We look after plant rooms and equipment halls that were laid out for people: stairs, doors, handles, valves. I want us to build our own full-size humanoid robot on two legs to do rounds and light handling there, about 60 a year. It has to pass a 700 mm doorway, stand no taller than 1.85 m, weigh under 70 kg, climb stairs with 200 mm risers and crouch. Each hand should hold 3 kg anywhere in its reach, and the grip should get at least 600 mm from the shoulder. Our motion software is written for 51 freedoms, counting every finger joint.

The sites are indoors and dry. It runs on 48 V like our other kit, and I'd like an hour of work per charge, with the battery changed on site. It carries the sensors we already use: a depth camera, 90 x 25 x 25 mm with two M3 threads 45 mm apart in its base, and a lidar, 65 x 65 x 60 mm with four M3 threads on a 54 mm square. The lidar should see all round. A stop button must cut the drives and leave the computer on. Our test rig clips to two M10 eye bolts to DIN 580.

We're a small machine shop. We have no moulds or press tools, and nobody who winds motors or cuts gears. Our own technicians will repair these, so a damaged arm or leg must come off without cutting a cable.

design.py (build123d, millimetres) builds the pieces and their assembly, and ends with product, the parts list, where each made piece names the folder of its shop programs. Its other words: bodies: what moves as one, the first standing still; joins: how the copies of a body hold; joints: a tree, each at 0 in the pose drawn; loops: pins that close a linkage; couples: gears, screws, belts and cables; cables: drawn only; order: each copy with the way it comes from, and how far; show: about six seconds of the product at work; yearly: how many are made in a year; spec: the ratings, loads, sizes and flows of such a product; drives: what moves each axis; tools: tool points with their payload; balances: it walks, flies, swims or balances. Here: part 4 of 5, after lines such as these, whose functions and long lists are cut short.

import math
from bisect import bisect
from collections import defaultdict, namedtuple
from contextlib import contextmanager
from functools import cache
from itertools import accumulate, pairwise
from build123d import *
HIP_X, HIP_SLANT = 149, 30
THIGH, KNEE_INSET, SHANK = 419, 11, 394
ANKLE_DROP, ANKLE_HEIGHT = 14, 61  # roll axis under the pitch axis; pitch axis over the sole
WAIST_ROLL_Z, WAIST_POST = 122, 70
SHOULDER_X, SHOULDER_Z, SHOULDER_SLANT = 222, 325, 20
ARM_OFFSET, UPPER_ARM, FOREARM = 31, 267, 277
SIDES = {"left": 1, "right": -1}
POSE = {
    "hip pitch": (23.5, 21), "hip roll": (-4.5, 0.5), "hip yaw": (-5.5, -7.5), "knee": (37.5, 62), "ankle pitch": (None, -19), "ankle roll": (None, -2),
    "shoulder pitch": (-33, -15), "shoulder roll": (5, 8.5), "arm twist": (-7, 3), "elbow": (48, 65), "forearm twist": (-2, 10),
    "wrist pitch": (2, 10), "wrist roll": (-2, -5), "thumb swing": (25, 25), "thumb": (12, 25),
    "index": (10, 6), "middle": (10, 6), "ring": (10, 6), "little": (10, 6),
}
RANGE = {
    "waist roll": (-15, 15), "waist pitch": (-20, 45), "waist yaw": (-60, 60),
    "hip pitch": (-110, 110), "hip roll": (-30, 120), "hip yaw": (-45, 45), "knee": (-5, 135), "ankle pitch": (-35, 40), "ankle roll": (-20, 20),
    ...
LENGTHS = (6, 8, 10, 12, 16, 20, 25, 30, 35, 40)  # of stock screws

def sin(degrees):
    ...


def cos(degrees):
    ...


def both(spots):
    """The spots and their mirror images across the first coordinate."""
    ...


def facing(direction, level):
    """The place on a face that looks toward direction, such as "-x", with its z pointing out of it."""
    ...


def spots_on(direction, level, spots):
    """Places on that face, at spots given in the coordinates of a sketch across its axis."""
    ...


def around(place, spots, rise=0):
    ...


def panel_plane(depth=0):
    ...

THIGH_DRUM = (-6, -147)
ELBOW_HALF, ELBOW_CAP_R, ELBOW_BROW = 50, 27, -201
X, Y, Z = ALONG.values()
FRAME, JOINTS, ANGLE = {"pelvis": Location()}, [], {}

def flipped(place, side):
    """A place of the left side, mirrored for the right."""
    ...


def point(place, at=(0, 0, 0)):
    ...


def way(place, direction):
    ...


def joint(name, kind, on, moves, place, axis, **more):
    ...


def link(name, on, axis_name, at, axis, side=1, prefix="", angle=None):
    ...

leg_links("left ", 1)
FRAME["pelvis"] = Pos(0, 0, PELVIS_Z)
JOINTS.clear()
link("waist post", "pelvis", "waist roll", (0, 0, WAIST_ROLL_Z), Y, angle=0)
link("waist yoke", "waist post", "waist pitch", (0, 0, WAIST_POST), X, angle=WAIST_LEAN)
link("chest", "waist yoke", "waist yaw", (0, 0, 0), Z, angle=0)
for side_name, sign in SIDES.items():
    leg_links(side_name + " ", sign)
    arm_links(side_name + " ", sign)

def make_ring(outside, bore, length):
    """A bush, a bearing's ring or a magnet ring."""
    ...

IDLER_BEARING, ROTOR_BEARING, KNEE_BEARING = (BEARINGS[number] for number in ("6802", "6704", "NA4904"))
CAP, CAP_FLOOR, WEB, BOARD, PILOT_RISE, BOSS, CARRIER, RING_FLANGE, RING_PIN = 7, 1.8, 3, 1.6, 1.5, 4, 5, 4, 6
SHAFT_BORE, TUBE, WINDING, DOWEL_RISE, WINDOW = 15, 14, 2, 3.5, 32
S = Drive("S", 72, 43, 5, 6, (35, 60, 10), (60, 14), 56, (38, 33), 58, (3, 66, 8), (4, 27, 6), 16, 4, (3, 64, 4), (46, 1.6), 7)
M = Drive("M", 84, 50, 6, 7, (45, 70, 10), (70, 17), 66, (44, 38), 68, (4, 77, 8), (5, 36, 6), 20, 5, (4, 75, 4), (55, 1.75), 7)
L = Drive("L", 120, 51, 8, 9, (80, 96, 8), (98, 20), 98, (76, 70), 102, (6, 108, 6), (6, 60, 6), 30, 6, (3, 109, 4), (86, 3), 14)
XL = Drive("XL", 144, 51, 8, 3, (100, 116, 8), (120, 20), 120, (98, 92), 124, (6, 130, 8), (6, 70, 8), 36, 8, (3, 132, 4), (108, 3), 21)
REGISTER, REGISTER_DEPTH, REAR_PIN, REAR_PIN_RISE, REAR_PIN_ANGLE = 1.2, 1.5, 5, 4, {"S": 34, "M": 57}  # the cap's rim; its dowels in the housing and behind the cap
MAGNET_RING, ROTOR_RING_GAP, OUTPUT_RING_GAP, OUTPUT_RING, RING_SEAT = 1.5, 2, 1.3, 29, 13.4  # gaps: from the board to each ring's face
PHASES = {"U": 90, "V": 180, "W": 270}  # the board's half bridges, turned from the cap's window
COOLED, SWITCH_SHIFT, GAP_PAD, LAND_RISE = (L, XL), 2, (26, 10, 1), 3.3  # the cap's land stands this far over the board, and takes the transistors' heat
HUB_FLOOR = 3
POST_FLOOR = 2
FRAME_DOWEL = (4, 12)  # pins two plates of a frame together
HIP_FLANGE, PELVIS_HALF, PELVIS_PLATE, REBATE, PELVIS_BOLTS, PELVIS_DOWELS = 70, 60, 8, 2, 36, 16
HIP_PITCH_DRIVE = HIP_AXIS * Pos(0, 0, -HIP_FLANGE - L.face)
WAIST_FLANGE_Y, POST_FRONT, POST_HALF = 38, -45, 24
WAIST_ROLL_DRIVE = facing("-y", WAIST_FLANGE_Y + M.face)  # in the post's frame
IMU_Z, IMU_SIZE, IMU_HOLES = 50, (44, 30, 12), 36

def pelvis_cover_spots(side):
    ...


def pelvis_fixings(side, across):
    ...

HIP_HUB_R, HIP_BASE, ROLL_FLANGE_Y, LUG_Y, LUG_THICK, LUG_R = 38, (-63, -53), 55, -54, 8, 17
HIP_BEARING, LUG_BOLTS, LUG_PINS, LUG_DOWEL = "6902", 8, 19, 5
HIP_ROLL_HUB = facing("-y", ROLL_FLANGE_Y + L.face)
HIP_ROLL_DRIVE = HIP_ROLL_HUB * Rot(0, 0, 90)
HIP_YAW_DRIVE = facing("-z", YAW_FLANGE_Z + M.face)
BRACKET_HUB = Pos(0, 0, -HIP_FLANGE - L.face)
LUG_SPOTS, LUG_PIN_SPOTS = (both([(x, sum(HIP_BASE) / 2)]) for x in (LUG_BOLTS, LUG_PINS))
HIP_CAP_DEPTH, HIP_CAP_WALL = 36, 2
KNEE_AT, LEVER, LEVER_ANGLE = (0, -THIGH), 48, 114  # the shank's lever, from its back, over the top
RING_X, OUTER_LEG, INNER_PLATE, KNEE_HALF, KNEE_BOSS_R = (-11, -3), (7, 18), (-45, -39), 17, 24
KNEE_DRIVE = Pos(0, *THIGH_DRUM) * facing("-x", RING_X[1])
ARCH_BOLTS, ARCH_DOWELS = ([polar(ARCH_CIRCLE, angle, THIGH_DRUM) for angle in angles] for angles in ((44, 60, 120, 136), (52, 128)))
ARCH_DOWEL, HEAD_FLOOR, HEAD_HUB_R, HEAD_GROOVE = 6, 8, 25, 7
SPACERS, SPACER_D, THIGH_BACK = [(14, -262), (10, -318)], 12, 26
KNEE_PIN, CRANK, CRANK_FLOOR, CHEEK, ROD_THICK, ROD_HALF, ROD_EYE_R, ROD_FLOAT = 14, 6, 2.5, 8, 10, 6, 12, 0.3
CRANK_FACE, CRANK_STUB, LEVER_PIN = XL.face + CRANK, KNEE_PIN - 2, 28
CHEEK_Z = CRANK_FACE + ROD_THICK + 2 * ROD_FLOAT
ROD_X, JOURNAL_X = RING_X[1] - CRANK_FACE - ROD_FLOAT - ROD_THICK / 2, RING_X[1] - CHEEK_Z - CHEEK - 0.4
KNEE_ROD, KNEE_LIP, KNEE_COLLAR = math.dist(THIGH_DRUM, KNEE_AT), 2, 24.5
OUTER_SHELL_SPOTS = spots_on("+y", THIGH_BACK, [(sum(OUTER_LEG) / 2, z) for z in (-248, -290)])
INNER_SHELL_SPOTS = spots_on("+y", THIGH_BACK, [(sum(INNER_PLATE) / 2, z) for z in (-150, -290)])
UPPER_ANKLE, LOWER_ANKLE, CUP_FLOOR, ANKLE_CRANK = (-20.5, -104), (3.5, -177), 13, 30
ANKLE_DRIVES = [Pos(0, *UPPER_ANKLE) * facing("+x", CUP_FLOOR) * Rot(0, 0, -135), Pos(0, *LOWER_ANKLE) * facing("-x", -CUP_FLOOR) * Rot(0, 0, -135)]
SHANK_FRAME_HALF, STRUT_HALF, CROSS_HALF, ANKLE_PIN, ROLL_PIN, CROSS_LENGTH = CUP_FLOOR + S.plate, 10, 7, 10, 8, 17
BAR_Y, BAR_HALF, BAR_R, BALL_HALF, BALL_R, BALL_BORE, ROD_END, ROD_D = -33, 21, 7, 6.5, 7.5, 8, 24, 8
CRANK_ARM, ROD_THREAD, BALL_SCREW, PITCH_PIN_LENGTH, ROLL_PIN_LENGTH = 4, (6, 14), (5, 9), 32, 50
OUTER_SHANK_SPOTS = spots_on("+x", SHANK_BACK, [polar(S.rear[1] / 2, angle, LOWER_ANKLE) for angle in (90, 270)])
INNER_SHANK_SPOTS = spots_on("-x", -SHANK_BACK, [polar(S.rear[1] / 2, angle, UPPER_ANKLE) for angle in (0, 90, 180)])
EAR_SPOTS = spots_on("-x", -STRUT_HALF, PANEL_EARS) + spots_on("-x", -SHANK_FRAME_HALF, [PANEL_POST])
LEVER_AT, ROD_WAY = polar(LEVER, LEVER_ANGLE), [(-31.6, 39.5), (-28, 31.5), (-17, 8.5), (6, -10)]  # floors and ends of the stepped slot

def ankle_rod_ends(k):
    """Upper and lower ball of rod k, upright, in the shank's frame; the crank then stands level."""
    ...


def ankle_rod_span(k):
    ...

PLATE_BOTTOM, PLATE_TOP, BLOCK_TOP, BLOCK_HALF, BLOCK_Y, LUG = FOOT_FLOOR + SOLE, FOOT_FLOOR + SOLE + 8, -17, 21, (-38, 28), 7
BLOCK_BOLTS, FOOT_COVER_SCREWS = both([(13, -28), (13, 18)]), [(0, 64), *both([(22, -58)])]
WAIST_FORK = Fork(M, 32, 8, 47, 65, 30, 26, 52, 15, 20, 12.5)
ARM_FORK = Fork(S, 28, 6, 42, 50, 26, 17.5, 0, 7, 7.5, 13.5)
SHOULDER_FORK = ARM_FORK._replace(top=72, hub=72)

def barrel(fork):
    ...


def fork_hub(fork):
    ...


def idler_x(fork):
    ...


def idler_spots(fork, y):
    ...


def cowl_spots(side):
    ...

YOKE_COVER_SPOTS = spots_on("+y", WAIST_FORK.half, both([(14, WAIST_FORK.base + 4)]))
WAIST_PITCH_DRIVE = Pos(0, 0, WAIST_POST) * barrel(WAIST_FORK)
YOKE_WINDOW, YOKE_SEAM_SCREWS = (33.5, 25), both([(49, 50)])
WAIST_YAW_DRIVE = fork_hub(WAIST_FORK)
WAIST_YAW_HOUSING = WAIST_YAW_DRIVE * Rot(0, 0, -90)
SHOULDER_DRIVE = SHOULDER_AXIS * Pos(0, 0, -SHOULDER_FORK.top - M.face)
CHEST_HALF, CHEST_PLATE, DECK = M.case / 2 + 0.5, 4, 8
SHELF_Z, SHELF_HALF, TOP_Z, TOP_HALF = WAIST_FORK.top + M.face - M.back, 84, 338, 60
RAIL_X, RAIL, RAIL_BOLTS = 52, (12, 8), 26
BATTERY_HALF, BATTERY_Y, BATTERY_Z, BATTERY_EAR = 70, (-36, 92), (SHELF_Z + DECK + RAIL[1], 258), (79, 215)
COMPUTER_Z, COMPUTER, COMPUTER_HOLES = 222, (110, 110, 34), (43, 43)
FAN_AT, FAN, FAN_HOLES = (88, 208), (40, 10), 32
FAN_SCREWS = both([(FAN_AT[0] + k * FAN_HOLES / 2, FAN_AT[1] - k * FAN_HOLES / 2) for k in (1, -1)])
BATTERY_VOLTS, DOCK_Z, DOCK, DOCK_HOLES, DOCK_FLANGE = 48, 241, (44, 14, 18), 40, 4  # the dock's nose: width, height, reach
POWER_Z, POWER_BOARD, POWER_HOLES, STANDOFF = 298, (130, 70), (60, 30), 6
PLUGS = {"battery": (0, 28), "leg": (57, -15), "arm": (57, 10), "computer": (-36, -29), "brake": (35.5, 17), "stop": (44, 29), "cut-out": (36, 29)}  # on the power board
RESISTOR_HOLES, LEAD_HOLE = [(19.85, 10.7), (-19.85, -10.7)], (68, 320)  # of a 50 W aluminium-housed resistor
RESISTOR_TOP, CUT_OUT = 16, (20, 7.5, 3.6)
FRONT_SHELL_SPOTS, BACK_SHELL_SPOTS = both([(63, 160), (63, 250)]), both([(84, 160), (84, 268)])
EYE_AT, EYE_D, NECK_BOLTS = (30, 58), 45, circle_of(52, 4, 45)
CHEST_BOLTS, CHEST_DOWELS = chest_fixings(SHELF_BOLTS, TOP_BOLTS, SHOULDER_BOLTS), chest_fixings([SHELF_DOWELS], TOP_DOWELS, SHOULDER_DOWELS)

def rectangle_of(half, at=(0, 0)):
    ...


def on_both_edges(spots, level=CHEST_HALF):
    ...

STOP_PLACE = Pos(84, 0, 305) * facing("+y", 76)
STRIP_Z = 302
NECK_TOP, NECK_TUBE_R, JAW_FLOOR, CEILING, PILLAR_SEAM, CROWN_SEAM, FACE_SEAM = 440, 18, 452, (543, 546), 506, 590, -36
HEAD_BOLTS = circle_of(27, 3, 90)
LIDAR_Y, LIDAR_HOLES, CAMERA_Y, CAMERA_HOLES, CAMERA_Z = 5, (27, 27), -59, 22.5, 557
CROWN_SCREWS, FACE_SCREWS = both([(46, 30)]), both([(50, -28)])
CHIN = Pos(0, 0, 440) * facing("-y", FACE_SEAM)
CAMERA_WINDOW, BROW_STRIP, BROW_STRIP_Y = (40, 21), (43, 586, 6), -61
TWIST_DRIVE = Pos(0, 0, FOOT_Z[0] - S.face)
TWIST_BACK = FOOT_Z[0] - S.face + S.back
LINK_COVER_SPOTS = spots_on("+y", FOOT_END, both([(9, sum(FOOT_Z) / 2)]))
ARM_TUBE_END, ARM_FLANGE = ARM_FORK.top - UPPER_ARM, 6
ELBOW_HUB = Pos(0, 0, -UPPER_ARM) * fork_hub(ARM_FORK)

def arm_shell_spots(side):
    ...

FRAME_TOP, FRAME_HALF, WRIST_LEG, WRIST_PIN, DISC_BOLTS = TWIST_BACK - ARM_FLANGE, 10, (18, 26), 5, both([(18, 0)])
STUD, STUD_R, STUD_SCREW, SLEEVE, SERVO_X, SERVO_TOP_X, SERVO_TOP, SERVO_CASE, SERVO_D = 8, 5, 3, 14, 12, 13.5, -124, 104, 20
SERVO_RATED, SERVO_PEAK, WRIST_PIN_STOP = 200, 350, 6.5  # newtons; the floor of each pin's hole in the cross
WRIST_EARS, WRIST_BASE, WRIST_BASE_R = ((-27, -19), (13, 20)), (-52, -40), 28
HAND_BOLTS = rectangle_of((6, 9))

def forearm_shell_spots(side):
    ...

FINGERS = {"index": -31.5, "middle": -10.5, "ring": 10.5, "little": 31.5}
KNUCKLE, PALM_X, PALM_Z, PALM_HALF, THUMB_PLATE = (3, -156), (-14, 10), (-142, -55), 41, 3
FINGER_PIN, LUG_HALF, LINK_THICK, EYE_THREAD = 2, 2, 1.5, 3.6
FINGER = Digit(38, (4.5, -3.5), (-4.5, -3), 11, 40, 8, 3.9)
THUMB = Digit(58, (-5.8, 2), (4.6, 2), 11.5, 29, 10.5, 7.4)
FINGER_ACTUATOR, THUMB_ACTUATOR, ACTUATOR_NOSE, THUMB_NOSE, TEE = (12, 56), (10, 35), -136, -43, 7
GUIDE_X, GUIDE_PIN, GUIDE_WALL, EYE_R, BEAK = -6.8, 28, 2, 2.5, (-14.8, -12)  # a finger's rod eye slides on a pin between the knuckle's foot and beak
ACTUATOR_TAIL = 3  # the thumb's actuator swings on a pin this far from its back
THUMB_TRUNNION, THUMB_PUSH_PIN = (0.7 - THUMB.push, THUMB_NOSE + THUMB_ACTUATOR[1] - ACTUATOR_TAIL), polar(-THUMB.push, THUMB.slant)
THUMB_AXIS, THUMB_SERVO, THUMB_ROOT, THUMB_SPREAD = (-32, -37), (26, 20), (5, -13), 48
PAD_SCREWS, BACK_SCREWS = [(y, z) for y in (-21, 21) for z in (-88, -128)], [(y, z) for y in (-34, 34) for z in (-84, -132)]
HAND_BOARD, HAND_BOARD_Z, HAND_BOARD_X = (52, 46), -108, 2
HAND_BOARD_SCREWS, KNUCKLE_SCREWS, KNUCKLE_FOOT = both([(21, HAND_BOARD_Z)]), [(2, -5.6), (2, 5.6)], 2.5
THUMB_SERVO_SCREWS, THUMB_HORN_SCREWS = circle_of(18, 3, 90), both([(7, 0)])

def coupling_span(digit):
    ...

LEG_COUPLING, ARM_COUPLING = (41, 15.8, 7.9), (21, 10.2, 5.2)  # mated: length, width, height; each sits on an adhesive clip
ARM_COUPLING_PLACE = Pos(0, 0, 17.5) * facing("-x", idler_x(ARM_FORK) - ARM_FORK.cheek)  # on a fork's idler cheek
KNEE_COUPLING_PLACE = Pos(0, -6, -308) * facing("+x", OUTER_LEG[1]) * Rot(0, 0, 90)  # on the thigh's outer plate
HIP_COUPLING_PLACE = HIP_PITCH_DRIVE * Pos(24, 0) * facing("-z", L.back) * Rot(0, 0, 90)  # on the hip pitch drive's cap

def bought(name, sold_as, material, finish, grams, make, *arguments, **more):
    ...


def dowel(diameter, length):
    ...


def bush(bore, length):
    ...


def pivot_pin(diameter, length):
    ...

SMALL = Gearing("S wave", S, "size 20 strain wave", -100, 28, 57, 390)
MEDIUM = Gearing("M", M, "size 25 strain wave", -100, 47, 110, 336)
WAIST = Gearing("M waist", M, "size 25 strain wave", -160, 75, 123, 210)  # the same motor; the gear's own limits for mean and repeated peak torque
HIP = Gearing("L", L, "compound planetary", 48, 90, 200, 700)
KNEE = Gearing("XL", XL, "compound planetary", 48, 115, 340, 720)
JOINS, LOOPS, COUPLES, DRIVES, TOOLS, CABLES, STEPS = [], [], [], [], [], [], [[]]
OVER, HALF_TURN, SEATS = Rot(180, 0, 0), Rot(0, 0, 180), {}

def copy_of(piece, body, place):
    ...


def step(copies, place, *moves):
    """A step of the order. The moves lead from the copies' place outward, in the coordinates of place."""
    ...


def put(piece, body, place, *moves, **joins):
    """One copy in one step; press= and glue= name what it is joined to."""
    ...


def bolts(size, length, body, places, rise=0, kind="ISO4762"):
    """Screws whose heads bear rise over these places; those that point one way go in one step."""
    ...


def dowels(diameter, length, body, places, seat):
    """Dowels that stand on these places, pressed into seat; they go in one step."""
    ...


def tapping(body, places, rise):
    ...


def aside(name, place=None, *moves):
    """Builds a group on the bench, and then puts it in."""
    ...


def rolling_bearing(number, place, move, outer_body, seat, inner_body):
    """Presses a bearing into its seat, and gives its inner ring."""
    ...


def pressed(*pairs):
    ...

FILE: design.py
def joint_drive(axis, gear, body, place, out_body, out_place, *moves, by_its_back=False, journal=False, turns=None, **rating):
    """Builds the drive of an axis and puts it in. Its housing is on body, its flange on out_body."""
    d, n, rotor_body, up, down = gear.drive, gear.drive.name, f"{turns or axis} rotor", Z * 80, Z * -80
    at = lambda z: place * Pos(0, 0, z)
    with aside(f"{turns or axis} drive", place, *moves):
        housing = put(f"Housing {n}", body, place)
        pins = dowels(d.mount[0], 2 * RING_PIN + RING_FLANGE, body, around(place, d.pin_spots, d.ring_z - RING_PIN), housing)
        races = [rolling_bearing("6704", at(z), move, body, housing, rotor_body) for z, move in ((d.web_top - ROTOR_BEARING.width, up), (d.hub_end, down))]
        motor = [copy_of(f"Stator {n}", body, place), copy_of(f"Rotor {n}", rotor_body, place)]
        step(motor, place, down)
        shaft = put(f"Rotor shaft {n}", rotor_body, place, down, press=races)
        put(f"Rotor encoder ring {n}", rotor_body, at(d.rotor_end - MAGNET_RING), down, glue=motor[1])
        reducer = [copy_of(f"Reducer ring {gear.name}", body, place), copy_of(f"Reducer input {gear.name}", rotor_body, place), copy_of(f"Reducer output {gear.name}", out_body, out_place)]
        step(reducer, place, up)
        nose = put(f"Nose {n}", body, place, up, press=pins)
        rollers = [copy_of(f"Output bearing outer {n}", body, at(d.bearing_z)), copy_of(f"Output bearing inner {n}", out_body, at(d.bearing_z))]
        step(rollers, place, up)
        put(f"Flange {n}", out_body, out_place, up, press=[rollers[1], reducer[2]])
        put("Output encoder ring", out_body, at(d.output_ring_z), down, glue=reducer[2])
        put(f"Driver board {n}", body, place * d.board_place, up)
        bolts(2, 6, body, [place * Pos(*spot) * facing("-z", d.board_z) for spot in d.ear_spots], BOARD)
        if journal or by_its_back:
            seats = [place * Pos(*spot) * facing("-z", REAR_PIN - d.housing) for spot in d.rear_pin_spots]
            dowels(d.rear[0], REAR_PIN + CAP + REAR_PIN_RISE * by_its_back, body, seats, housing)
            cap = put(f"Journal cap {n}", body, place, down)
        elif d in COOLED:
            with aside(f"{turns or axis} cap", place, down):
                cap = put(f"Cap {n}", body, place)
                for angle in PHASES.values():
                    put("Gap pad", body, place * d.board_place * Rot(0, 0, angle) * Pos(SWITCH_SHIFT, d.switch_row, BOARD + LAND_RISE), Z * -20, glue=cap)
        else:
            cap = put(f"Cap {n}", body, place, down)
        bolts(3, 10, body, around(place * facing("-z", d.back), d.cap_spots), -3.2)
        if by_its_back:
            put(f"Retainer {n}", body, place, up)
            mount_bolts(d, body, place)
    SEATS[turns or axis] = d, body, place, out_body
    pressed((rollers[0], nose))
    JOINS.extend([[motor[0], housing, "glue"], [motor[1], shaft, "glue"], [reducer[1], shaft, "glue"]])
    turned = next(j for j in JOINTS if j["name"] == (turns or axis))
    JOINTS.append({"name": rotor_body, "type": "hinge", "on": body, "moves": rotor_body, "at": place.position, "axis": turned["axis"]})
    COUPLES.append({"follows": rotor_body, "drive": turned["name"], "ratio": gear.ratio * (1 if turned["on"] == body else -1), "between": reducer[1:], "unit": True})
    DRIVES.append({"joint": axis, "by": motor, "rated": gear.rated, "peak": gear.peak, "speed": gear.speed, "brake": False, **rating})
    return cap


def mount_bolts(d, body, place):
    size = d.mount[0]
    head = d.plate - size
    bolts(size, next(length for length in LENGTHS if length >= head - d.ring_z + 1.5 * size), body, around(place, d.mount_spots), head)


def hub_bolts(d, body, place, floor=HUB_FLOOR, kind="ISO4762"):
    head = d.face + floor
    bolts(d.out[0], max(length for length in LENGTHS if length <= head - d.thread_end - 0.5), body, around(place, d.out_spots), head, kind)


def back_bolts(d, body, place, floor):
    bolts(d.rear[0], 20 if floor > 3 else 16, body, around(place * facing("-z", d.back), d.link_spots), floor)


def cover_screws(body, frame, places, length=8):
    bolts(3, length, body, [frame * place for place in places], POST_FLOOR, "ISO7380")


def loop(first, second, at, **more):
    LOOPS.append({"between": [first, second], "at": at, **more})


def solve(miss, low, high):
    """The value between low and high at which miss is zero."""
    for _ in range(50):
        middle = (low + high) / 2
        low, high = (middle, high) if miss(low) * miss(middle) > 0 else (low, middle)
    return low


def strut(top, foot, across):
    """A frame at top whose -z runs to foot, with its x as near to across as it goes."""
    z = (top - foot).normalized()
    return Plane(top, x_dir=across - z * across.dot(z), z_dir=z).location


def build_foot(p):
    foot, frame = p + "foot", FRAME[p + "foot"]
    with aside(foot, FRAME[p + "ankle cross"], Z * -60):
        plate = put("Foot plate", foot, frame)
        put("Foot cover", foot, frame, Z * 50)
        tapping(foot, [frame * place for place in spots_on("-z", PLATE_BOTTOM, FOOT_COVER_SCREWS)], -5)
        block = put("Ankle block", foot, frame, Z * 50)
        bolts(5, 12, foot, [frame * place for place in spots_on("-z", PLATE_BOTTOM, BLOCK_BOLTS)], -5)
        put("Sole", foot, frame, Z * -30, glue=plate)
        body, cross_frame = p + "ankle cross", FRAME[p + "ankle cross"]
        with aside(body, cross_frame, Z * 50):
            cross = put("Ankle cross", body, cross_frame)
            put(bush(ANKLE_PIN, 2 * CROSS_HALF), body, cross_frame * facing("+x", -CROSS_HALF), Z * 30, press=cross)
            for side in ("+y", "-y"):
                put(bush(ROLL_PIN, 12), body, cross_frame * Pos(0, 0, -ANKLE_DROP) * facing(side, 0) * Pos(0, 0, CROSS_LENGTH - 12), Z * 30, press=cross)
        put(pivot_pin(ROLL_PIN, ROLL_PIN_LENGTH), foot, frame * facing("+y", -CROSS_LENGTH - 0.2 - LUG), Z * 90, press=block)
    return block


def build_ankle_drive(p, s, k):
    """One drive of the calf with its crank; gives its name and the places of its rod's two ends."""
    shank, foot, name = p + "shank", p + "foot", p + ("upper", "lower")[k] + " ankle "
    place, (upper, lower) = FRAME[shank] * flipped(ANKLE_DRIVES[k], s), (Vector(s * v.X, v.Y, v.Z) for v in ankle_rod_ends(k))
    side, centre = math.copysign(1, upper.X), Vector(0, *(UPPER_ANKLE, LOWER_ANKLE)[k])
    ball = point(FRAME[foot], (lower.X, BAR_Y, 0))
    crank_at = lambda angle: FRAME[shank] * Pos(centre) * Rot(angle, 0, 0) * Plane((side * CUP_FLOOR, 0, 0), x_dir=Z * side, z_dir=X * side).location
    pin_at = lambda angle: crank_at(angle) * Pos(0, ANKLE_CRANK, S.face + CRANK_ARM + BALL_HALF)
    angle = solve(lambda a: (pin_at(a).position - ball).length - ankle_rod_span(k), -80, 80)
    joint(name + "crank", "hinge", shank, name + "crank", FRAME[shank] * Pos(point(Location(), centre) + X * side * CUP_FLOOR), X)
    axis, other = (p + "ankle pitch", p + "ankle roll")[::1 - 2 * k]
    lever = (-BAR_Y, BAR_HALF + BALL_HALF)[k] / ANKLE_CRANK
    rating = {"with": other, "rated": round(2 * lever * SMALL.rated), "peak": round(2 * lever * SMALL.peak), "speed": round(SMALL.speed / lever)}
    joint_drive(axis, SMALL, shank, place, name + "crank", crank_at(angle), Z * -90, turns=name + "crank", **rating)
    mount_bolts(S, shank, place)
    put("Ankle crank", name + "crank", crank_at(angle), Z * 40)
    hub_bolts(S, name + "crank", crank_at(angle), CRANK_FLOOR, "ISO7380")
    return name, pin_at(angle), FRAME[foot] * Pos(0, BAR_Y, 0) * facing("+x" if side > 0 else "-x", lower.X)


def build_ankle_rod(p, k, name, top, bottom):
    rod, span = name + "rod", ankle_rod_span(k)
    frame = strut(top.position, bottom.position, way(top, Z))
    joint(rod, "ball", name + "crank", rod, frame, Z)
    loop(rod, p + "foot", bottom.position, axis=way(frame, Z), type="ball")
    with aside(rod, top, Z * 50):
        put(("Long", "Short")[k] + " ankle rod", rod, frame * Pos(0, 0, ROD_END - span))
        for end, ball, body in ((frame, top, name + "crank"), (frame * Pos(0, 0, -span) * OVER, bottom, p + "foot")):
            put("Thin nut M6", rod, end * Pos(0, 0, -ROD_END), Z * 20)
            step([copy_of("Rod end", rod, end), copy_of("Rod end ball", body, ball)], end, Z * 40)
    bolts(5, 8, name + "crank", [top], BALL_HALF, "ISO7380")

def build_shank(p, s, rod_frame):
    shank, frame, hand, out = p + "shank", FRAME[p + "shank"], p.capitalize(), X * s
    bone = put(hand + "shank frame", shank, frame)
    axle = put("Knee axle", shank, frame * flipped(facing("+x", 0), s), Z * 70, press=bone)
    for side in ("+x", "-x"):
        put("Knee thrust washer", shank, frame * facing(side, 0) * Pos(0, 0, KNEE_HALF), Z * 30)
    with aside(p + "knee rod", rod_frame, Z * 60):
        rod = put("Knee rod", p + "knee rod", rod_frame)
        for place in spots_on("+x", -ROD_THICK / 2, [(0, 0), (0, -KNEE_ROD)]):
            put(bush(KNEE_PIN, ROD_THICK), p + "knee rod", rod_frame * place, Z * 40, press=rod)
    put(pivot_pin(KNEE_PIN, LEVER_PIN), shank, frame * flipped(Pos(0, *LEVER_AT) * facing("-x", LEVER_PIN - KNEE_HALF), s), Z * 60, press=bone)
    rods = [build_ankle_drive(p, s, k) for k in (0, 1)]
    block = build_foot(p)
    put(pivot_pin(ANKLE_PIN, PITCH_PIN_LENGTH), shank, frame * flipped(Pos(0, 0, -SHANK) * facing("+x", SHANK_FRAME_HALF - PITCH_PIN_LENGTH), s), Z * 70, press=bone)
    for k in (0, 1):
        build_ankle_rod(p, k, *rods[k])
    put("Ankle bar", p + "foot", FRAME[p + "foot"] * Pos(0, BAR_Y, 0) * facing("+x", -BAR_HALF - 2 * BALL_HALF), Z * 90, press=block)
    bolts(5, 8, p + "foot", [bottom for *_, bottom in rods], BALL_HALF, "ISO7380")
    put(hand + "shank shell", shank, frame, out * 110)
    cover_screws(shank, frame, [flipped(place, s) for place in OUTER_SHANK_SPOTS], 16)
    put(hand + "shank panel", shank, frame, out * -70)
    cover_screws(shank, frame, [flipped(place, s) for place in INNER_SHANK_SPOTS], 16)
    cover_screws(shank, frame, [flipped(place, s) for place in EAR_SPOTS])
    return axle


def build_thigh(p, s):
    thigh, crank, frame, hand, out = p + "thigh", p + "knee crank", FRAME[p + "thigh"], p.capitalize(), X * s
    at = lambda place: frame * flipped(place, s)
    drum, lower = Pos(0, *THIGH_DRUM), point(FRAME[p + "shank"], (s * (ROD_X + KNEE_INSET), *LEVER_AT))
    turn = Rot(LEVER_ANGLE + ANGLE[p + "knee"], 0, 0)  # crank and lever stay parallel
    crank_frame = at(drum * turn * Plane((RING_X[1], 0, 0), x_dir=Z, z_dir=-X).location)
    rod_frame = strut(point(at(drum * turn), (s * ROD_X, LEVER, 0)), lower, way(frame, X))
    joint(crank, "hinge", thigh, crank, crank_frame, Z * -s)
    joint(p + "knee rod", "hinge", crank, p + "knee rod", rod_frame, X)
    loop(p + "knee rod", p + "shank", lower, axis=way(frame, X))
    with aside(p + "thigh head", frame, Z * -60):
        head = put(hand + "thigh head", thigh, frame)
        dowels(ARCH_DOWEL, 40, thigh, [at(place) for place in spots_on("+x", INNER_PLATE[0], ARCH_DOWELS)], head)
    hub_bolts(M, thigh, at(HIP_YAW_DRIVE), HEAD_FLOOR)
    with aside(p + "thigh plate", frame, out * 130):
        plate = put(hand + "thigh outer plate", thigh, frame)
        put("Leg coupling", thigh, at(KNEE_COUPLING_PLACE), Z * 20, glue=plate)
        races = [rolling_bearing("NA4904", at(Pos(0, *KNEE_AT) * facing("+x", OUTER_LEG[0])), Z * -40, thigh, plate, p + "shank")]
        joint_drive(p + "knee", KNEE, thigh, at(KNEE_DRIVE), crank, crank_frame, Z * -60, turns=crank)
        mount_bolts(XL, thigh, at(KNEE_DRIVE))
        arm = put("Knee crank", crank, crank_frame, Z * 40)
        hub_bolts(XL, crank, crank_frame, CRANK_FLOOR, "ISO7380")
    bolts(5, 20, thigh, [at(place) for place in spots_on("+x", RING_X[1], ARCH_BOLTS)])
    with aside(p + "shank", frame, out * -160):
        axle = build_shank(p, s, rod_frame)
    put("Crank cheek", crank, crank_frame * Pos(0, 0, CHEEK_Z), Z * 40, press=arm)
    bolts(6, 12, crank, [crank_frame * Pos(0, LEVER)], CHEEK_Z + CHEEK, "ISO7380")
    for place in spots_on("+x", INNER_PLATE[1], SPACERS):
        put("Thigh spacer", thigh, at(place), Z * -60)
    with aside(p + "inner plate", frame, out * -60):
        plate = put(hand + "thigh inner plate", thigh, frame)
        races.append(rolling_bearing("NA4904", at(Pos(0, *KNEE_AT) * facing("-x", -KNEE_INSET - KNEE_HALF - 1)), Z * -40, thigh, plate, p + "shank"))
        put(bush(KNEE_PIN, ROD_THICK), thigh, at(Pos(0, *THIGH_DRUM) * facing("-x", JOURNAL_X)), Z * -40, press=plate)
    pressed(*((race, axle) for race in races))
    bolts(5, 12, thigh, [at(place) for place in spots_on("-x", INNER_PLATE[0], ARCH_BOLTS)], -3)
    bolts(5, 60, thigh, [at(place) for place in spots_on("-x", INNER_PLATE[0], SPACERS)], -3)
    for shell, sign, spots in (("outer", 1, OUTER_SHELL_SPOTS), ("inner", -1, INNER_SHELL_SPOTS)):
        put(f"{hand}thigh {shell} shell", thigh, frame, out * sign * 110)
        cover_screws(thigh, frame, [flipped(place, s) for place in spots])


def build_leg(p, s):
    hip, collar = p + "hip", p + "collar"
    pitch, bracket = FRAME["pelvis"] * flipped(HIP_PITCH_DRIVE, s), FRAME[hip] * flipped(Rot(0, 90 + HIP_SLANT, 0), s)
    with aside(p + "leg", pitch, Z * 160):
        plate = put("Hip plate", "pelvis", pitch)
        cap = joint_drive(p + "hip pitch", HIP, "pelvis", pitch, hip, bracket * BRACKET_HUB, Z * -40)
        put("Leg coupling", "pelvis", FRAME["pelvis"] * flipped(HIP_COUPLING_PLACE, s), Z * 20, glue=cap)
        mount_bolts(L, "pelvis", pitch)
        roll = bracket * HIP_ROLL_DRIVE
        with aside(hip, bracket, Z * 100):
            base = put("Hip bracket", hip, bracket)
            joint_drive(p + "hip roll", HIP, hip, roll, collar, FRAME[collar] * HIP_ROLL_HUB, Z * -40)
            mount_bolts(L, hip, roll)
            put("Hip cap", hip, roll, Z * -60)
            bolts(3, 16, hip, around(roll * facing("-z", L.back), L.link_spots), HIP_CAP_WALL, "ISO7380")
        hub_bolts(L, hip, bracket * BRACKET_HUB, 4)
        with aside(collar, FRAME[collar], Y * -150):
            ring = put("Hip collar", collar, FRAME[collar])
            pin = put("Hip idler pin", collar, FRAME[collar] * facing("-y", LUG_Y + 1), Z * 30, press=ring)
        hub_bolts(L, collar, FRAME[collar] * HIP_ROLL_HUB, 4)
        dowels(LUG_DOWEL, 2 * LUG_THICK, hip, [bracket * place for place in spots_on("-y", LUG_Y + LUG_THICK, LUG_PIN_SPOTS)], base)
        with aside(p + "hip lug", bracket, Y * -40):
            lug = put("Hip lug", hip, bracket)
            pressed((rolling_bearing(HIP_BEARING, bracket * facing("-y", LUG_Y), Z * -30, hip, lug, collar), pin))
        bolts(5, 12, hip, [bracket * place for place in spots_on("-y", LUG_Y, LUG_SPOTS)], LUG_THICK - 5)
        put("Hip lug cover", hip, bracket, Y * -20, glue=lug)
        yaw = FRAME[collar] * HIP_YAW_DRIVE
        joint_drive(p + "hip yaw", MEDIUM, collar, yaw * HALF_TURN, p + "thigh", FRAME[p + "thigh"] * HIP_YAW_DRIVE, Z * -23.5, X * s * -130)
        mount_bolts(M, collar, yaw)
        build_thigh(p, s)
    return plate


def digit_joints(name, digit, root, tip_frame, link_frame, root_frame, actuator_body, actuator_at):
    """The joints that a finger and the thumb have in common; gives the coupling link's frame."""
    first, second = point(root_frame, (digit.root_pin[0], 0, digit.root_pin[1])), point(tip_frame, (digit.tip_pin[0], 0, digit.tip_pin[1]))
    frame = strut(first, second, way(link_frame, X))
    joint(name + " tip", "hinge", name, name + " tip", tip_frame, Y)
    joint(name + " coupling", "hinge", root, name + " coupling", frame, Y)
    loop(name + " coupling", name + " tip", second, axis=way(frame, Y))
    joint(name + " rod", "slide", actuator_body, name + " rod", actuator_at, Z)
    return frame


def tip_of(digit, root_frame, link_frame):
    first = point(root_frame, (digit.root_pin[0], 0, digit.root_pin[1]))
    frame = lambda angle: link_frame * Pos(0, 0, -digit.length) * Rot(0, angle, 0)
    angle = solve(lambda a: (point(frame(a), (digit.tip_pin[0], 0, digit.tip_pin[1])) - first).length - coupling_span(digit), -15, 90)
    return frame(angle), angle


def cross_pin(body, place, length, move, seat):
    return put(dowel(FINGER_PIN, length), body, place * facing("+y", -length / 2), Z * move, press=seat)


def build_digit_chain(name, digit, kind, root, lug, root_frame, link_frame, tip_frame, actuator_body, actuator_at):
    """Hangs a digit's tip on its coupling links."""
    frame = digit_joints(name, digit, root, tip_frame, link_frame, root_frame, actuator_body, actuator_at)
    span, offset = (7, 3) if digit is FINGER else (14, 6.2)
    cross_pin(root, frame, span, 100, lug)
    with aside(name + " tip", tip_frame, Z * -60):
        tip = put({"middle": "Middle finger", "little": "Little finger"}.get(name.split()[1], kind) + " tip", name + " tip", tip_frame)
        cross_pin(name + " tip", frame * Pos(0, 0, -coupling_span(digit)), span, 30, tip)
    for side in (1, -1):
        put(f"{kind} coupling link", name + " coupling", frame * Pos(0, side * offset, 0), Y * side * 5, X * 40)


def build_actuator(name, kind, digit, body, case_at, eye_at):
    """A micro actuator with its brass eye, which it gives."""
    with aside(name + " actuator", case_at, X * -40):
        unit = [copy_of(f"{kind} actuator case", body, case_at), copy_of(f"{kind} actuator rod", name + " rod", eye_at * Pos(0, 0, TEE + 1))]
        step(unit, case_at)
        eye = put("Rod eye" if digit is FINGER else "Thumb rod eye", name + " rod", eye_at, Z * -20)
    DRIVES.append({"joint": name, "by": unit, "rated": round(0.05 * digit.push, 2), "peak": round(0.1 * digit.push, 2), "speed": 120})
    return eye


def digit_joint(name, axis_name, on, rest, s):
    angle = POSE[axis_name][s < 0]
    FRAME[name], ANGLE[name] = rest * Rot(0, angle, 0), angle
    joint(name, "hinge", on, name, rest, Y, range=[limit - angle for limit in RANGE[axis_name]])
    return FRAME[name], angle


def build_hand(p, s):
    body, frame = p + "hand", FRAME[p + "hand"]
    at = lambda place: frame * flipped(place, s)
    digit_at = lambda place: at(place) * Rot(0, 0, 90 - 90 * s)
    palm = put("Palm", body, digit_at(Location()))
    for finger, y in sorted(FINGERS.items(), key=lambda item: s * item[1]):
        name, rest = p + finger, digit_at(Pos(KNUCKLE[0], y, KNUCKLE[1]))
        link_frame, angle = digit_joint(name, finger, body, rest, s)
        tip_frame, case_at = tip_of(FINGER, rest, link_frame)[0], rest * Pos(-FINGER.push, 0, ACTUATOR_NOSE - KNUCKLE[1])
        knuckle = put("Knuckle", body, rest, Z * -30)
        bolts(2, 6, body, around(rest * Pos(0, 0, PALM_Z[0] - KNUCKLE[1]) * OVER, KNUCKLE_SCREWS), KNUCKLE_FOOT)
        eye_at = rest * Pos(-FINGER.push, 0, FINGER.push * math.tan(math.radians(angle - FINGER.slant)))
        eye = build_actuator(name, "Finger", FINGER, body, case_at, eye_at)
        put(dowel(FINGER_PIN, GUIDE_PIN), body, rest * Pos(GUIDE_X, 0, BEAK[0] + 0.4), Z * -50, press=knuckle)
        build_digit_chain(name, FINGER, "Finger", body, knuckle, rest, link_frame, tip_frame, body, case_at)
        channel_link = put("Finger link", name, link_frame, Vector(-40, 0, 8))
        for pivot in (link_frame, tip_frame):
            cross_pin(name, pivot, 2 * FINGER.half, 100, channel_link)
        cross_pin(name + " rod", eye_at, 2 * FINGER.half, 100, eye)
        loop(name, name + " rod", eye_at.position, axis=way(eye_at, Y), type="slot", along=way(link_frame, (-cos(FINGER.slant), 0, -sin(FINGER.slant))))
    put("Palm pad", body, digit_at(Location()), X * -40)
    bolts(2, 6, body, [at(place) for place in spots_on("-x", PALM_X[0], PAD_SCREWS)], 2)
    board = at(Pos(0, 0, HAND_BOARD_Z) * facing("+x", HAND_BOARD_X))
    put("Hand board", body, board, Z * 30)
    bolts(2, 6, body, [at(place) for place in spots_on("+x", HAND_BOARD_X, HAND_BOARD_SCREWS)], BOARD)
    put("Hand back", body, digit_at(Location()), X * 50)
    bolts(2, 6, body, [at(place) for place in spots_on("+x", PALM_X[1], BACK_SCREWS)], 3)
    with aside(p + "thumb", frame, Z * 30, X * s * -80):
        build_thumb(p, s)
    yoke = put("Wrist yoke", body, frame, Z * 40)
    bolts(3, 16, body, [frame * place for place in spots_on("+z", WRIST_BASE[1], HAND_BOLTS)], -6)
    for y, side in ((WRIST_EARS[0][1], "-y"), (WRIST_EARS[1][0], "+y")):
        put(bush(WRIST_PIN, 6), body, frame * facing(side, y), Z * 30, press=yoke)
    TOOLS.append({"on": palm, "at": point(frame, (s * -30, 0, -120)), "payload_kg": 3})


def build_thumb(p, s):
    body, frame, base, name = p + "hand", FRAME[p + "hand"], p + "thumb base", p + "thumb"
    servo = frame * flipped(Pos(*THUMB_AXIS, PALM_Z[1]), s)
    link("thumb base", body, "thumb swing", (*THUMB_AXIS, PALM_Z[1] - THUMB_SERVO[1] - 4), -Z, s, p)
    base_frame = FRAME[base] * Rot(0, 0, -90)
    put("Thumb plate", body, frame * Pos(0, 0, PALM_Z[1] + THUMB_PLATE * (s < 0)) * Rot(0, 90 - 90 * s, 0))
    unit = [copy_of("Thumb servo case", body, servo), copy_of("Thumb servo output", base, base_frame)]
    step(unit, servo, Z * -30)
    bolts(2, 8, body, around(servo, THUMB_SERVO_SCREWS), THUMB_PLATE)
    DRIVES.append({"joint": p + "thumb swing", "by": unit, "rated": 0.4, "peak": 1, "speed": 150})
    lug = put("Thumb base", base, base_frame, Z * -30)
    bolts(2, 6, base, around(base_frame * OVER, [(v, u) for u, v in THUMB_HORN_SCREWS]), 3)
    rest = base_frame * Pos(THUMB_ROOT[0], 0, THUMB_ROOT[1]) * Rot(0, -THUMB_SPREAD, 0)
    link_frame, _ = digit_joint(name, "thumb", base, rest, s)
    tip_frame, swing = tip_of(THUMB, rest, link_frame)[0], name + " actuator"
    tail, pin = point(link_frame, (THUMB_TRUNNION[0], 0, THUMB_TRUNNION[1])), point(tip_frame, (THUMB_PUSH_PIN[0], 0, THUMB_PUSH_PIN[1]))
    tail_at = strut(tail, pin, way(link_frame, X))
    case_at, eye_at = tail_at * Pos(0, 0, ACTUATOR_TAIL - THUMB_ACTUATOR[1]), tail_at * Pos(0, 0, -(tail - pin).length)
    joint(swing, "hinge", name, swing, tail_at, Y)
    build_digit_chain(name, THUMB, "Thumb", base, lug, rest, link_frame, tip_frame, swing, case_at)
    cross_pin(name + " rod", eye_at, 10, 100, build_actuator(name, "Thumb", THUMB, swing, case_at, eye_at))
    loop(name + " rod", name + " tip", pin, axis=way(eye_at, Y))
    shell = put("Thumb link", name, link_frame, X * 6, Vector(30, 0, -16))
    for pivot in (link_frame, tip_frame, tail_at):
        cross_pin(name, pivot, 20, 50, shell)


def build_forearm(p, s):
    body, frame, cross = p + "forearm", FRAME[p + "forearm"], p + "wrist cross"
    twist = frame * TWIST_DRIVE
    with aside(p + "forearm frame", frame, Z * -40):
        bone = put("Forearm frame", body, frame)
        put("Forearm disc", body, frame, Z * 30)
        bolts(4, 10, body, [frame * place for place in spots_on("+z", TWIST_BACK, DISC_BOLTS)], -4)
        for side in ("+x", "-x"):
            put(bush(WRIST_PIN, 8), body, frame * Pos(0, 0, -FOREARM) * facing(side, 0) * Pos(0, 0, WRIST_LEG[0]), Z * 30, press=bone)
    back_bolts(S, body, twist, ARM_FLANGE)
    with aside(p + "hand", frame, Z * -80):
        build_hand(p, s)
        spider = put("Wrist cross", cross, FRAME[cross], Z * 40)
        for side, length in (("-y", 20), ("+y", 14)):
            put(pivot_pin(WRIST_PIN, length), cross, FRAME[cross] * facing(side, 0) * Pos(0, 0, WRIST_PIN_STOP), Z * 40, press=spider)
    for side in ("+x", "-x"):
        put(pivot_pin(WRIST_PIN, 20), cross, FRAME[cross] * facing(side, 0) * Pos(0, 0, WRIST_PIN_STOP), Z * 40, press=spider)
    for side, axis, other in ((1, "wrist pitch", "wrist roll"), (-1, "wrist roll", "wrist pitch")):
        name = p + ("outer" if side == s else "inner") + " wrist servo"
        seats = [frame * Pos(side * SERVO_TOP_X, 0, SERVO_TOP) * facing("+y", FRAME_HALF), FRAME[p + "hand"] * Pos(side * SERVO_X, 0, 0) * facing("+y", WRIST_EARS[1][1])]
        top, bottom = (point(seat, Z * STUD) for seat in seats)
        case_at = strut(top, bottom, way(frame, X))
        joint(name, "ball", body, name, case_at, Z)
        joint(name + " rod", "slide", name, name + " rod", case_at * Pos(0, 0, -SERVO_CASE), Z)
        loop(name + " rod", p + "hand", bottom, axis=way(case_at, Z), type="ball")
        unit = [copy_of("Wrist servo case", name, case_at), copy_of("Wrist servo rod", name + " rod", case_at * Pos(0, 0, -(top - bottom).length))]
        step([*unit, copy_of("Wrist servo ball", body, seats[0]), copy_of("Wrist servo ball", p + "hand", seats[1])], frame, Y * 60)
        for seat, holder in zip(seats, (body, p + "hand")):
            bolts(STUD_SCREW, 20, holder, [seat], SLEEVE)
        lever = (WRIST_EARS[1][1] + STUD if side > 0 else SERVO_X) / 1000
        DRIVES.append({"joint": p + axis, "by": unit, "with": p + other, "rated": round(2 * SERVO_RATED * lever, 1), "peak": round(2 * SERVO_PEAK * lever, 1), "speed": 120})
    for side, half in ((1, "drive"), (-1, "idler")):
        put(f"Forearm shell {half} side", body, frame, X * side * 80)
        cover_screws(body, frame, forearm_shell_spots(side))


def build_barrel(p, barrel_body, bracket, axis, fork_body, fork, twist_axis, twist_body):
    """An arm bracket with the twist drive under it and the barrel drive in it; gives the barrel's journal."""
    put("Arm bracket", barrel_body, bracket)
    joint_drive(p + twist_axis, SMALL, twist_body, FRAME[twist_body] * TWIST_DRIVE, barrel_body, bracket * Pos(0, ARM_OFFSET, 0) * TWIST_DRIVE, Z * -40, by_its_back=True)
    hub_bolts(S, barrel_body, bracket * Pos(0, ARM_OFFSET, 0) * TWIST_DRIVE)
    journal = joint_drive(p + axis, SMALL, barrel_body, bracket * barrel(ARM_FORK) * Rot(0, 0, -135), fork_body, fork * barrel(ARM_FORK), Z * -80, journal=True)
    mount_bolts(S, barrel_body, bracket * barrel(ARM_FORK))
    return journal


def close_fork(kind, name, body, frame, fork, barrel_body, journal):
    """Bolts a fork to its barrel's flange, and adds the idler cheek."""
    hub_bolts(kind.drive, body, frame * barrel(kind), kind.cheek - kind.drive.out[0])
    size = kind.drive.mount[0]
    dowels(*FRAME_DOWEL, body, [frame * place for place in spots_on("-x", idler_x(kind) + FRAME_DOWEL[1] / 2, idler_spots(kind, kind.pins))], fork)
    with aside(body + " idler", frame, X * -40):
        cheek = put(name + " idler cheek", body, frame)
        pressed((rolling_bearing("6802", frame * facing("-x", idler_x(kind)), Z * -30, body, cheek, barrel_body), journal))
    bolts(size, 2 * size + 2, body, [frame * place for place in spots_on("-x", idler_x(kind), idler_spots(kind, kind.screws))], kind.cheek - size)
    if kind is ARM_FORK:
        put("Arm coupling", body, frame * ARM_COUPLING_PLACE, Z * 20, glue=cheek)


def link_covers(name, body, bracket):
    for side, half in ((1, "drive"), (-1, "idler")):
        put(f"{name} {half} side", body, bracket, X * side * 70)
    cover_screws(body, bracket, LINK_COVER_SPOTS)


def build_upper_arm(p, s):
    body, frame, elbow = p + "upper arm", FRAME[p + "upper arm"], p + "elbow barrel"
    fork = frame * Pos(0, 0, -UPPER_ARM)
    tube = put("Upper arm tube", body, frame, Z * -40)
    back_bolts(S, body, frame * TWIST_DRIVE, ARM_FLANGE)
    dowels(M.dowel, 16, body, around(frame * ELBOW_HUB, M.dowel_spots, M.face + DOWEL_RISE - 16), tube)
    elbow_fork = put("Elbow fork", body, fork, Z * -40)
    bolts(M.out[0], 12, body, around(frame * ELBOW_HUB, M.out_spots), M.face + HUB_FLOOR)
    with aside(elbow, fork, X * -130):
        journal = build_barrel(p, elbow, FRAME[elbow], "elbow", body, fork, "forearm twist", p + "forearm")
        build_forearm(p, s)
        link_covers("Elbow sleeve", elbow, FRAME[elbow])
    close_fork(ARM_FORK, "Arm", body, fork, elbow_fork, elbow, journal)
    for side, half in ((1, "drive"), (-1, "idler")):
        shell = put(f"Upper arm shell {half} side", body, frame, X * side * 80)
        cover_screws(body, frame, arm_shell_spots(side), 6)
        put("Elbow cap", body, fork * facing("+x" if side > 0 else "-x", side * (ELBOW_HALF - 0.8)), Z * 20, glue=shell)


def build_arm(p, s):
    shoulder, barrel_body, spin = p + "shoulder", p + "shoulder barrel", Rot(0, 0, 90 - 90 * s)
    pitch = FRAME["chest"] * flipped(SHOULDER_DRIVE, s)
    fork, bracket = FRAME[shoulder] * spin * Rot(0, -90 - SHOULDER_SLANT, 0) * Rot(0, 0, -90), FRAME[barrel_body] * spin * Rot(0, 0, -90)
    FRAME[p + "shoulder fork"], FRAME[p + "shoulder bracket"] = fork, bracket
    with aside(p + "arm", pitch, Z * 140):
        plate = put("Shoulder plate", "chest", pitch)
        joint_drive(p + "shoulder pitch", MEDIUM, "chest", pitch, shoulder, fork * fork_hub(SHOULDER_FORK), Z * 40, by_its_back=True)
        back_bolts(M, "chest", pitch, 3)
        shoulder_fork = put("Shoulder fork", shoulder, fork, Z * -40)
        hub_bolts(M, shoulder, fork * fork_hub(SHOULDER_FORK))
        with aside(barrel_body, fork, X * -130):
            journal = build_barrel(p, barrel_body, bracket, "shoulder roll", shoulder, fork, "arm twist", p + "upper arm")
            build_upper_arm(p, s)
            link_covers("Shoulder hood", barrel_body, bracket)
        close_fork(ARM_FORK, "Arm", shoulder, fork, shoulder_fork, barrel_body, journal)
        for side, half in ((1, "drive"), (-1, "idler")):
            put(f"Shoulder cowl {half} side", shoulder, fork, X * side * 80)
        cover_screws(shoulder, fork, cowl_spots(-1), 6)
    chest_dowels([spot for spot in CHEST_DOWELS[-4:] if spot[0] * s > 0], plate)


def build_head():
    frame = FRAME["chest"]
    at = lambda places: [frame * place for place in places]
    jaw = put("Head jaw", "chest", frame, Z * 60)
    bolts(4, 14, "chest", at(spots_on("+z", NECK_TOP, HEAD_BOLTS)), JAW_FLOOR - NECK_TOP - 6)
    with aside("head", frame, Y * -130):
        brow = put("Head brow", "chest", frame)
        put("Lidar", "chest", frame * Pos(0, LIDAR_Y, CEILING[1]), Z * 80)
        bolts(3, 8, "chest", at(spots_on("-z", CEILING[0], rectangle_of(LIDAR_HOLES, (0, LIDAR_Y)))), kind="ISO7380")
        put("Head crown", "chest", frame, Z * 80)
        tapping("chest", at(spots_on("-z", CEILING[0], CROWN_SCREWS)), 0)
        with aside("face", frame, Y * -60):
            face = put("Face plate", "chest", frame)
            put("Depth camera", "chest", frame * Pos(0, CAMERA_Y, CEILING[1]), Y * 50)
            bolts(3, 8, "chest", at(spots_on("-z", CEILING[0], both([(CAMERA_HOLES, CAMERA_Y + 12.5)]))), kind="ISO7380")
            put("Camera window", "chest", frame, Y * -30, glue=face)
            put("Brow light strip", "chest", frame * Pos(0, 0, BROW_STRIP[1]) * facing("-y", BROW_STRIP_Y + 1.6), Z * 30, glue=face)
            put("Brow light guide", "chest", frame, Y * -30, glue=face)
        tapping("chest", at(spots_on("-z", CEILING[0], FACE_SCREWS)), 0)
    JOINS.append([brow, jaw, "glue"])
    tapping("chest", [frame * CHIN], POST_FLOOR)

def build_chest_frame():
    frame, yoke = FRAME["chest"], FRAME["waist yoke"]
    at = lambda places: [frame * place for place in places]
    shelf = put("Chest shelf", "chest", frame)
    joint_drive("waist yaw", MEDIUM, "chest", frame * WAIST_YAW_HOUSING, "waist yoke", yoke * WAIST_YAW_DRIVE, Z * 40, by_its_back=True)
    back_bolts(M, "chest", frame * WAIST_YAW_DRIVE, 3)
    fork = put("Waist fork", "waist yoke", yoke, Z * -40)
    hub_bolts(M, "waist yoke", yoke * WAIST_YAW_DRIVE)
    for side in (1, -1):
        put("Battery rail", "chest", frame * Pos(side * RAIL_X, 0, SHELF_Z + DECK), Z * 30)
    bolts(4, 10, "chest", at(spots_on("+z", SHELF_Z + DECK, rectangle_of((RAIL_X, RAIL_BOLTS)))), RAIL[1] - 5)
    front, back = -CHEST_HALF - CHEST_PLATE, CHEST_HALF + CHEST_PLATE
    with aside("chest front plate", frame, Y * -40):
        put("Chest front plate", "chest", frame)
        put("Computer", "chest", frame * Pos(0, 0, COMPUTER_Z) * facing("-y", front), Z * 30)
        bolts(3, 10, "chest", at(spots_on("+y", -CHEST_HALF, rectangle_of(COMPUTER_HOLES, (0, COMPUTER_Z)))))
        for fan in both([FAN_AT]):
            put("Fan", "chest", frame * spots_on("-y", front, [fan])[0], Z * 30)
        bolts(3, 14, "chest", at(spots_on("-y", front, FAN_SCREWS)), FAN[1])
        put("Battery dock", "chest", frame * Pos(0, 0, DOCK_Z) * facing("+y", -CHEST_HALF), Z * 30)
        bolts(3, 8, "chest", at(spots_on("+y", -CHEST_HALF, both([(DOCK_HOLES, DOCK_Z)]))), DOCK_FLANGE, "ISO7380")
    with aside("chest back plate", frame, Y * 60):
        put("Chest back plate", "chest", frame)
        posts = at(spots_on("-y", CHEST_HALF, rectangle_of(POWER_HOLES, (0, POWER_Z))))
        step([copy_of("Board spacer", "chest", place) for place in posts], frame, Y * -20)
        put("Power board", "chest", frame * Pos(0, 0, POWER_Z) * facing("-y", CHEST_HALF - STANDOFF), Z * 30)
        bolts(3, 12, "chest", posts, STANDOFF + BOARD)
        resistor = frame * Pos(0, 0, POWER_Z) * facing("+y", back)
        dump = put("Brake resistor", "chest", resistor, Z * 30)
        put("Resistor cut-out", "chest", resistor * Pos(0, 0, RESISTOR_TOP), Z * 30, glue=dump)
        bolts(3, 6, "chest", around(resistor, RESISTOR_HOLES), 2, "ISO7380")
    top = put("Chest top plate", "chest", frame, Z * 30)
    chest_dowels(CHEST_DOWELS[:2], shelf)
    chest_dowels(CHEST_DOWELS[2:4], top)
    chest_bolts(CHEST_BOLTS[:-4])
    put("Neck post", "chest", frame, Z * 30)
    bolts(4, 12, "chest", at(spots_on("+z", TOP_Z + DECK, NECK_BOLTS)), 5)
    return fork


bought("Board spacer", "nylon spacer 6 x 3.2 x 6", "PA6", "white plastic", 0.2, make_ring, 6, 3.2, STANDOFF)


def chest_bolts(spots):
    bolts(4, 12, "chest", [FRAME["chest"] * place for place in on_both_edges(spots, CHEST_HALF + CHEST_PLATE)])


def chest_dowels(spots, plate):
    places = [FRAME["chest"] * place for place in on_both_edges(spots, CHEST_HALF + CHEST_PLATE - FRAME_DOWEL[1])]
    for row in (places[:len(spots)], places[len(spots):]):
        dowels(*FRAME_DOWEL, "chest", row, plate)


def build_robot():
    pelvis, post, yoke, chest = (FRAME[name] for name in ("pelvis", "waist post", "waist yoke", "chest"))
    put("Pelvis back plate", "pelvis", pelvis)
    roll = pelvis * Pos(0, 0, WAIST_ROLL_Z) * WAIST_ROLL_DRIVE
    joint_drive("waist roll", WAIST, "pelvis", roll * HALF_TURN, "waist post", post * WAIST_ROLL_DRIVE, Z * -70)
    mount_bolts(M, "pelvis", roll)
    with aside("waist post", post, Y * -40):
        column = put("Waist post", "waist post", post)
        journal = joint_drive("waist pitch", WAIST, "waist post", post * WAIST_PITCH_DRIVE * HALF_TURN, "waist yoke", yoke * barrel(WAIST_FORK), Z * -90, journal=True)
        mount_bolts(M, "waist post", post * WAIST_PITCH_DRIVE)
        pin = put("Idler pin", "waist post", post * facing("-y", POST_FRONT), Z * 30, press=column)
    hub_bolts(M, "waist post", post * WAIST_ROLL_DRIVE)
    hip_plates = [build_leg(name + " ", side) for name, side in SIDES.items()]
    with aside("pelvis front plate", pelvis, Y * -40):
        plate = put("Pelvis front plate", "pelvis", pelvis)
        pressed((rolling_bearing("6802", post * facing("-y", POST_FRONT - 1), Z * -30, "pelvis", plate, "waist post"), pin))
        sensor = pelvis * Pos(0, 0, IMU_Z) * facing("-y", -PELVIS_HALF - PELVIS_PLATE)
        put("Inertial sensor", "pelvis", sensor, Z * 30)
        bolts(3, 10, "pelvis", around(sensor, both([(IMU_HOLES / 2, 0)])), 3)
    for side in (1, -1):
        for k, hip_plate in enumerate(hip_plates):
            dowels(*FRAME_DOWEL, "pelvis", [pelvis * place * Pos(0, 0, -FRAME_DOWEL[1]) for place in pelvis_fixings(side, PELVIS_DOWELS)[k::2]], hip_plate)
        bolts(5, 12, "pelvis", [pelvis * place for place in pelvis_fixings(side, PELVIS_BOLTS)], -3)
    for side, half in ((-1, "front"), (1, "back")):
        put(f"Pelvis {half} shell", "pelvis", pelvis, Y * side * 130)
    cover_screws("pelvis", pelvis, pelvis_cover_spots(1) + pelvis_cover_spots(-1))
    with aside("chest frame", yoke, X * 160):
        fork = build_chest_frame()
    close_fork(WAIST_FORK, "Waist", "waist yoke", yoke, fork, "waist post", journal)
    for side, half in ((1, "back"), (-1, "front")):
        put(f"Waist {half} shell", "waist yoke", yoke, Y * side * 100)
    cover_screws("waist yoke", yoke, YOKE_COVER_SPOTS, 6)
    tapping("waist yoke", [yoke * place for place in spots_on("+y", 0, YOKE_SEAM_SCREWS)], POST_FLOOR)
    for name, side in SIDES.items():
        build_arm(name + " ", side)
    chest_bolts(CHEST_BOLTS[-4:])
    put("Neck sleeve", "chest", chest, Z * 100)
    with aside("chest front shell", chest, Y * -130):
        shell = put("Chest front shell", "chest", chest)
        put("Chest light strip", "chest", chest * panel_plane() * Pos(0, 0, STRIP_Z) * facing("-y", 4.6), Z * 30, glue=shell)
        put("Chest light guide", "chest", chest * panel_plane(), Y * -30, glue=shell)
    tapping("chest", [chest * place for place in spots_on("+y", -CHEST_HALF, FRONT_SHELL_SPOTS)], 0)
    with aside("chest back shell", chest, Y * 130):
        put("Chest back shell", "chest", chest)
        put("Stop button", "chest", chest * STOP_PLACE, Z * 50)
        put("Stop button nut", "chest", chest * STOP_PLACE * Pos(0, 0, -5.5), Z * -40)
    cover_screws("chest", chest, spots_on("+y", CHEST_HALF + CHEST_PLATE, BACK_SHELL_SPOTS), 6)
    step([copy_of("Hoist eye", "chest", chest * place) for place in spots_on("+z", TOP_Z + DECK, both([EYE_AT]))], chest, Z * 70)
    put("Battery", "chest", chest, Y * 160)
    bolts(4, 8, "chest", [chest * place for place in spots_on("+y", CHEST_HALF + CHEST_PLATE, both([BATTERY_EAR]))], 4)
    build_head()


# ---------------------------------------------------------------- cables
def via(body, *points, frame=None, side=1):
    frame = FRAME[body] if frame is None else frame
    return [(body, point(frame, (side * x, y, z))) for x, y, z in points]


def front_port(axis, x=0, y=0):
    """A drive's ports are listed from its board outward: through the hollow shaft, the cap's middle or the cap's window."""
    d, body, place, out_body = SEATS[axis]
    return via(body, (x, y, -d.housing), (x, y, -d.housing / 2), frame=place) + via(out_body, (x, y, d.face + 1), frame=place)


def back_port(axis, reach=0, x=0, y=0):
    d, body, place, _ = SEATS[axis]
    return via(body, (x, y, -d.housing - 2), (x, y, d.back - reach), frame=place)


def side_port(axis, offset=0):
    d, body, place, _ = SEATS[axis]
    return via(body, (offset, d.board / 2 - 3, -d.housing - CAP / 2), (offset, d.case / 2, -d.housing - CAP / 2), frame=place)


def coupling_end(body, place, size, end):
    """Listed from the connector outward; end is 1 or -1 along its length."""
    return via(body, *((end * (size[0] / 2 + reach), 0, size[2] / 2) for reach in (0, 2)), frame=place)


def under_cap(axis, core, reach=6, x=0):
    """Out of their sleeve the cores lie flat, and turn from the cap's middle along the board's free lane to the window."""
    d, body, place, _ = SEATS[axis]
    level = -d.housing - 2
    turn = [(x, 3.5 - 7 * cos(angle), level - 7 + 7 * sin(angle)) for angle in (0, 30, 60, 90)]
    cable(core, via(body, (x, -3.5, d.back - reach), *turn, (x, d.window_y, level - 0.8), (x, d.board / 2 - 3, -d.housing - CAP / 2), frame=place))


def out_of_tube(axis, core):
    """From the hollow shaft through the cap's open way to the window."""
    d, body, place, _ = SEATS[axis]
    turn = [(0, 5 - 7 * cos(angle), 2 - d.housing - 7 * sin(angle)) for angle in (0, 30, 60, 90)]
    cable(core, via(body, (0, 0, 10 - d.housing), *turn, (0, d.board / 2 - 3, -d.housing - CAP / 2), frame=place))


def cable(diameter, start, *runs, to=()):
    route = [*start, *(stop for run in runs for stop in run), *reversed(to)]
    legs = [(b - a).normalized() / (b - a).length for (_, a), (_, b) in zip(route, route[1:])]
    headings = [(a + b).normalized() for a, b in zip([legs[0], *legs], [*legs, legs[-1]])]
    CABLES.append({"d": diameter, "finish": "black rubber", "through": [[body, at, heading] for (body, at), heading in zip(route, headings)]})


def twin(body, *points, side=1):
    """Both wires of a light strip, side by side along x."""
    for shift in (WIRE / 2, -WIRE / 2):
        cable(WIRE, via(body, *((x + shift, y, z) for x, y, z in points), side=side))


def over_arm_idler(body, frame, start, barrel_axis):
    """From a fork's pilot hole along its groove to the connector on its idler cheek, and from there into the barrel's journal."""
    out, groove, place = idler_x(ARM_FORK) - ARM_FORK.cheek, ARM_FORK.base + 2, frame * ARM_COUPLING_PLACE
    run = via(body, (-4, 0, groove + 2), (-14, 0, groove), (out + 10, 0, groove - 0.5), (out + 2, 0, 37), (out - 2.8, 4, 30), (out - 2.8, 13, 27), (out - 2.6, 17, 21.5), frame=frame)
    cable(ARM_HARNESS, start, run, to=coupling_end(body, place, ARM_COUPLING, 1))
    run = via(body, (out - 3, -16.5, 13), (out - 5, -12.5, 7), (out - 7, -5, 1.5), (out - 2, 0, 0), (out + 1, 0, 0), frame=frame)
    cable(ARM_HARNESS, coupling_end(body, place, ARM_COUPLING, -1), run)
    under_cap(barrel_axis, ARM_CORE)


def round_idler(body, fork, frame, y=0):
    """From a fork's pilot hole along its groove, and down the outside of its idler cheek."""
    out, groove = idler_x(fork) - fork.cheek, fork.base + 2
    return via(body, (-4, y, groove + 2), (-14, y, groove), (out + 10, y, groove - 0.5), (out + 2, y, fork.base - 5), (out - 4, y, fork.base - 15), (out - 7, y, 17), (out - 7, y, 6), (out - 2, y, 0.5), frame=frame)


# Loose ETFE cores in a braided sleeve. Legs: 2 x 2.5 mm2 (2.3 across each) and a CAN pair; arms: 2 x 1.5 mm2 (1.8) and a CAN pair.
LEG_HARNESS, ARM_HARNESS, BATTERY_CORE, LEAD, THIN_LEAD, SERVO_LEAD, WIRE = 5.5, 4.5, 5, 3, 2.2, 1.6, 1.2
LEG_CORE, ARM_CORE = 2.3, 1.8
BOARD_FACE, PLUG_HEIGHT, COMPUTER_TOP, COMPUTER_Y = CHEST_HALF - STANDOFF - BOARD, 16, COMPUTER_Z + COMPUTER[1] / 2, -62
UNDER_BATTERY = SHELF_Z + DECK + 3


def from_plug(name, side=1, height=PLUG_HEIGHT, shift=0):
    x, y = PLUGS[name]
    return via("chest", (x + shift, BOARD_FACE - 1, POWER_Z + y), (x + shift, BOARD_FACE - height, POWER_Z + y), side=side)


def from_computer(x):
    """From its top edge, back through the front plate's window."""
    return via("chest", (x, COMPUTER_Y, COMPUTER_TOP), (x, COMPUTER_Y + 3, COMPUTER_TOP + 11), (x, -CHEST_HALF, COMPUTER_TOP + 17))


def lay_waist_cable(diameter, start, y, across, end):
    """Down the yaw drive's bore and round the pitch drive's idler. In the bores it lies at y, and across out of that plane."""
    yoke = FRAME["waist yoke"]
    bore = via("chest", (across, y, SHELF_Z + 3), (across, y, SHELF_Z - 5), (across, y, SHELF_Z - 30)) + via("waist yoke", (across, y, WAIST_FORK.top + 4), (across, y, WAIST_FORK.top - 4))
    journal = via("waist post", (idler_x(WAIST_FORK) - 4, y, -across), (idler_x(WAIST_FORK) - 2, y, -across), frame=yoke)
    beside = y if across == 0 else LEG_HARNESS + diameter / 2
    cable(diameter, start, bore, round_idler("waist yoke", WAIST_FORK, yoke, beside)[:-1], journal)
    under_cap("waist pitch", min(diameter, LEG_CORE), 4, -y)
    cable(diameter, side_port("waist pitch", -beside), via("waist post", (-25, beside, 17), (-16, beside, 4), (-8, beside, -14)), end)
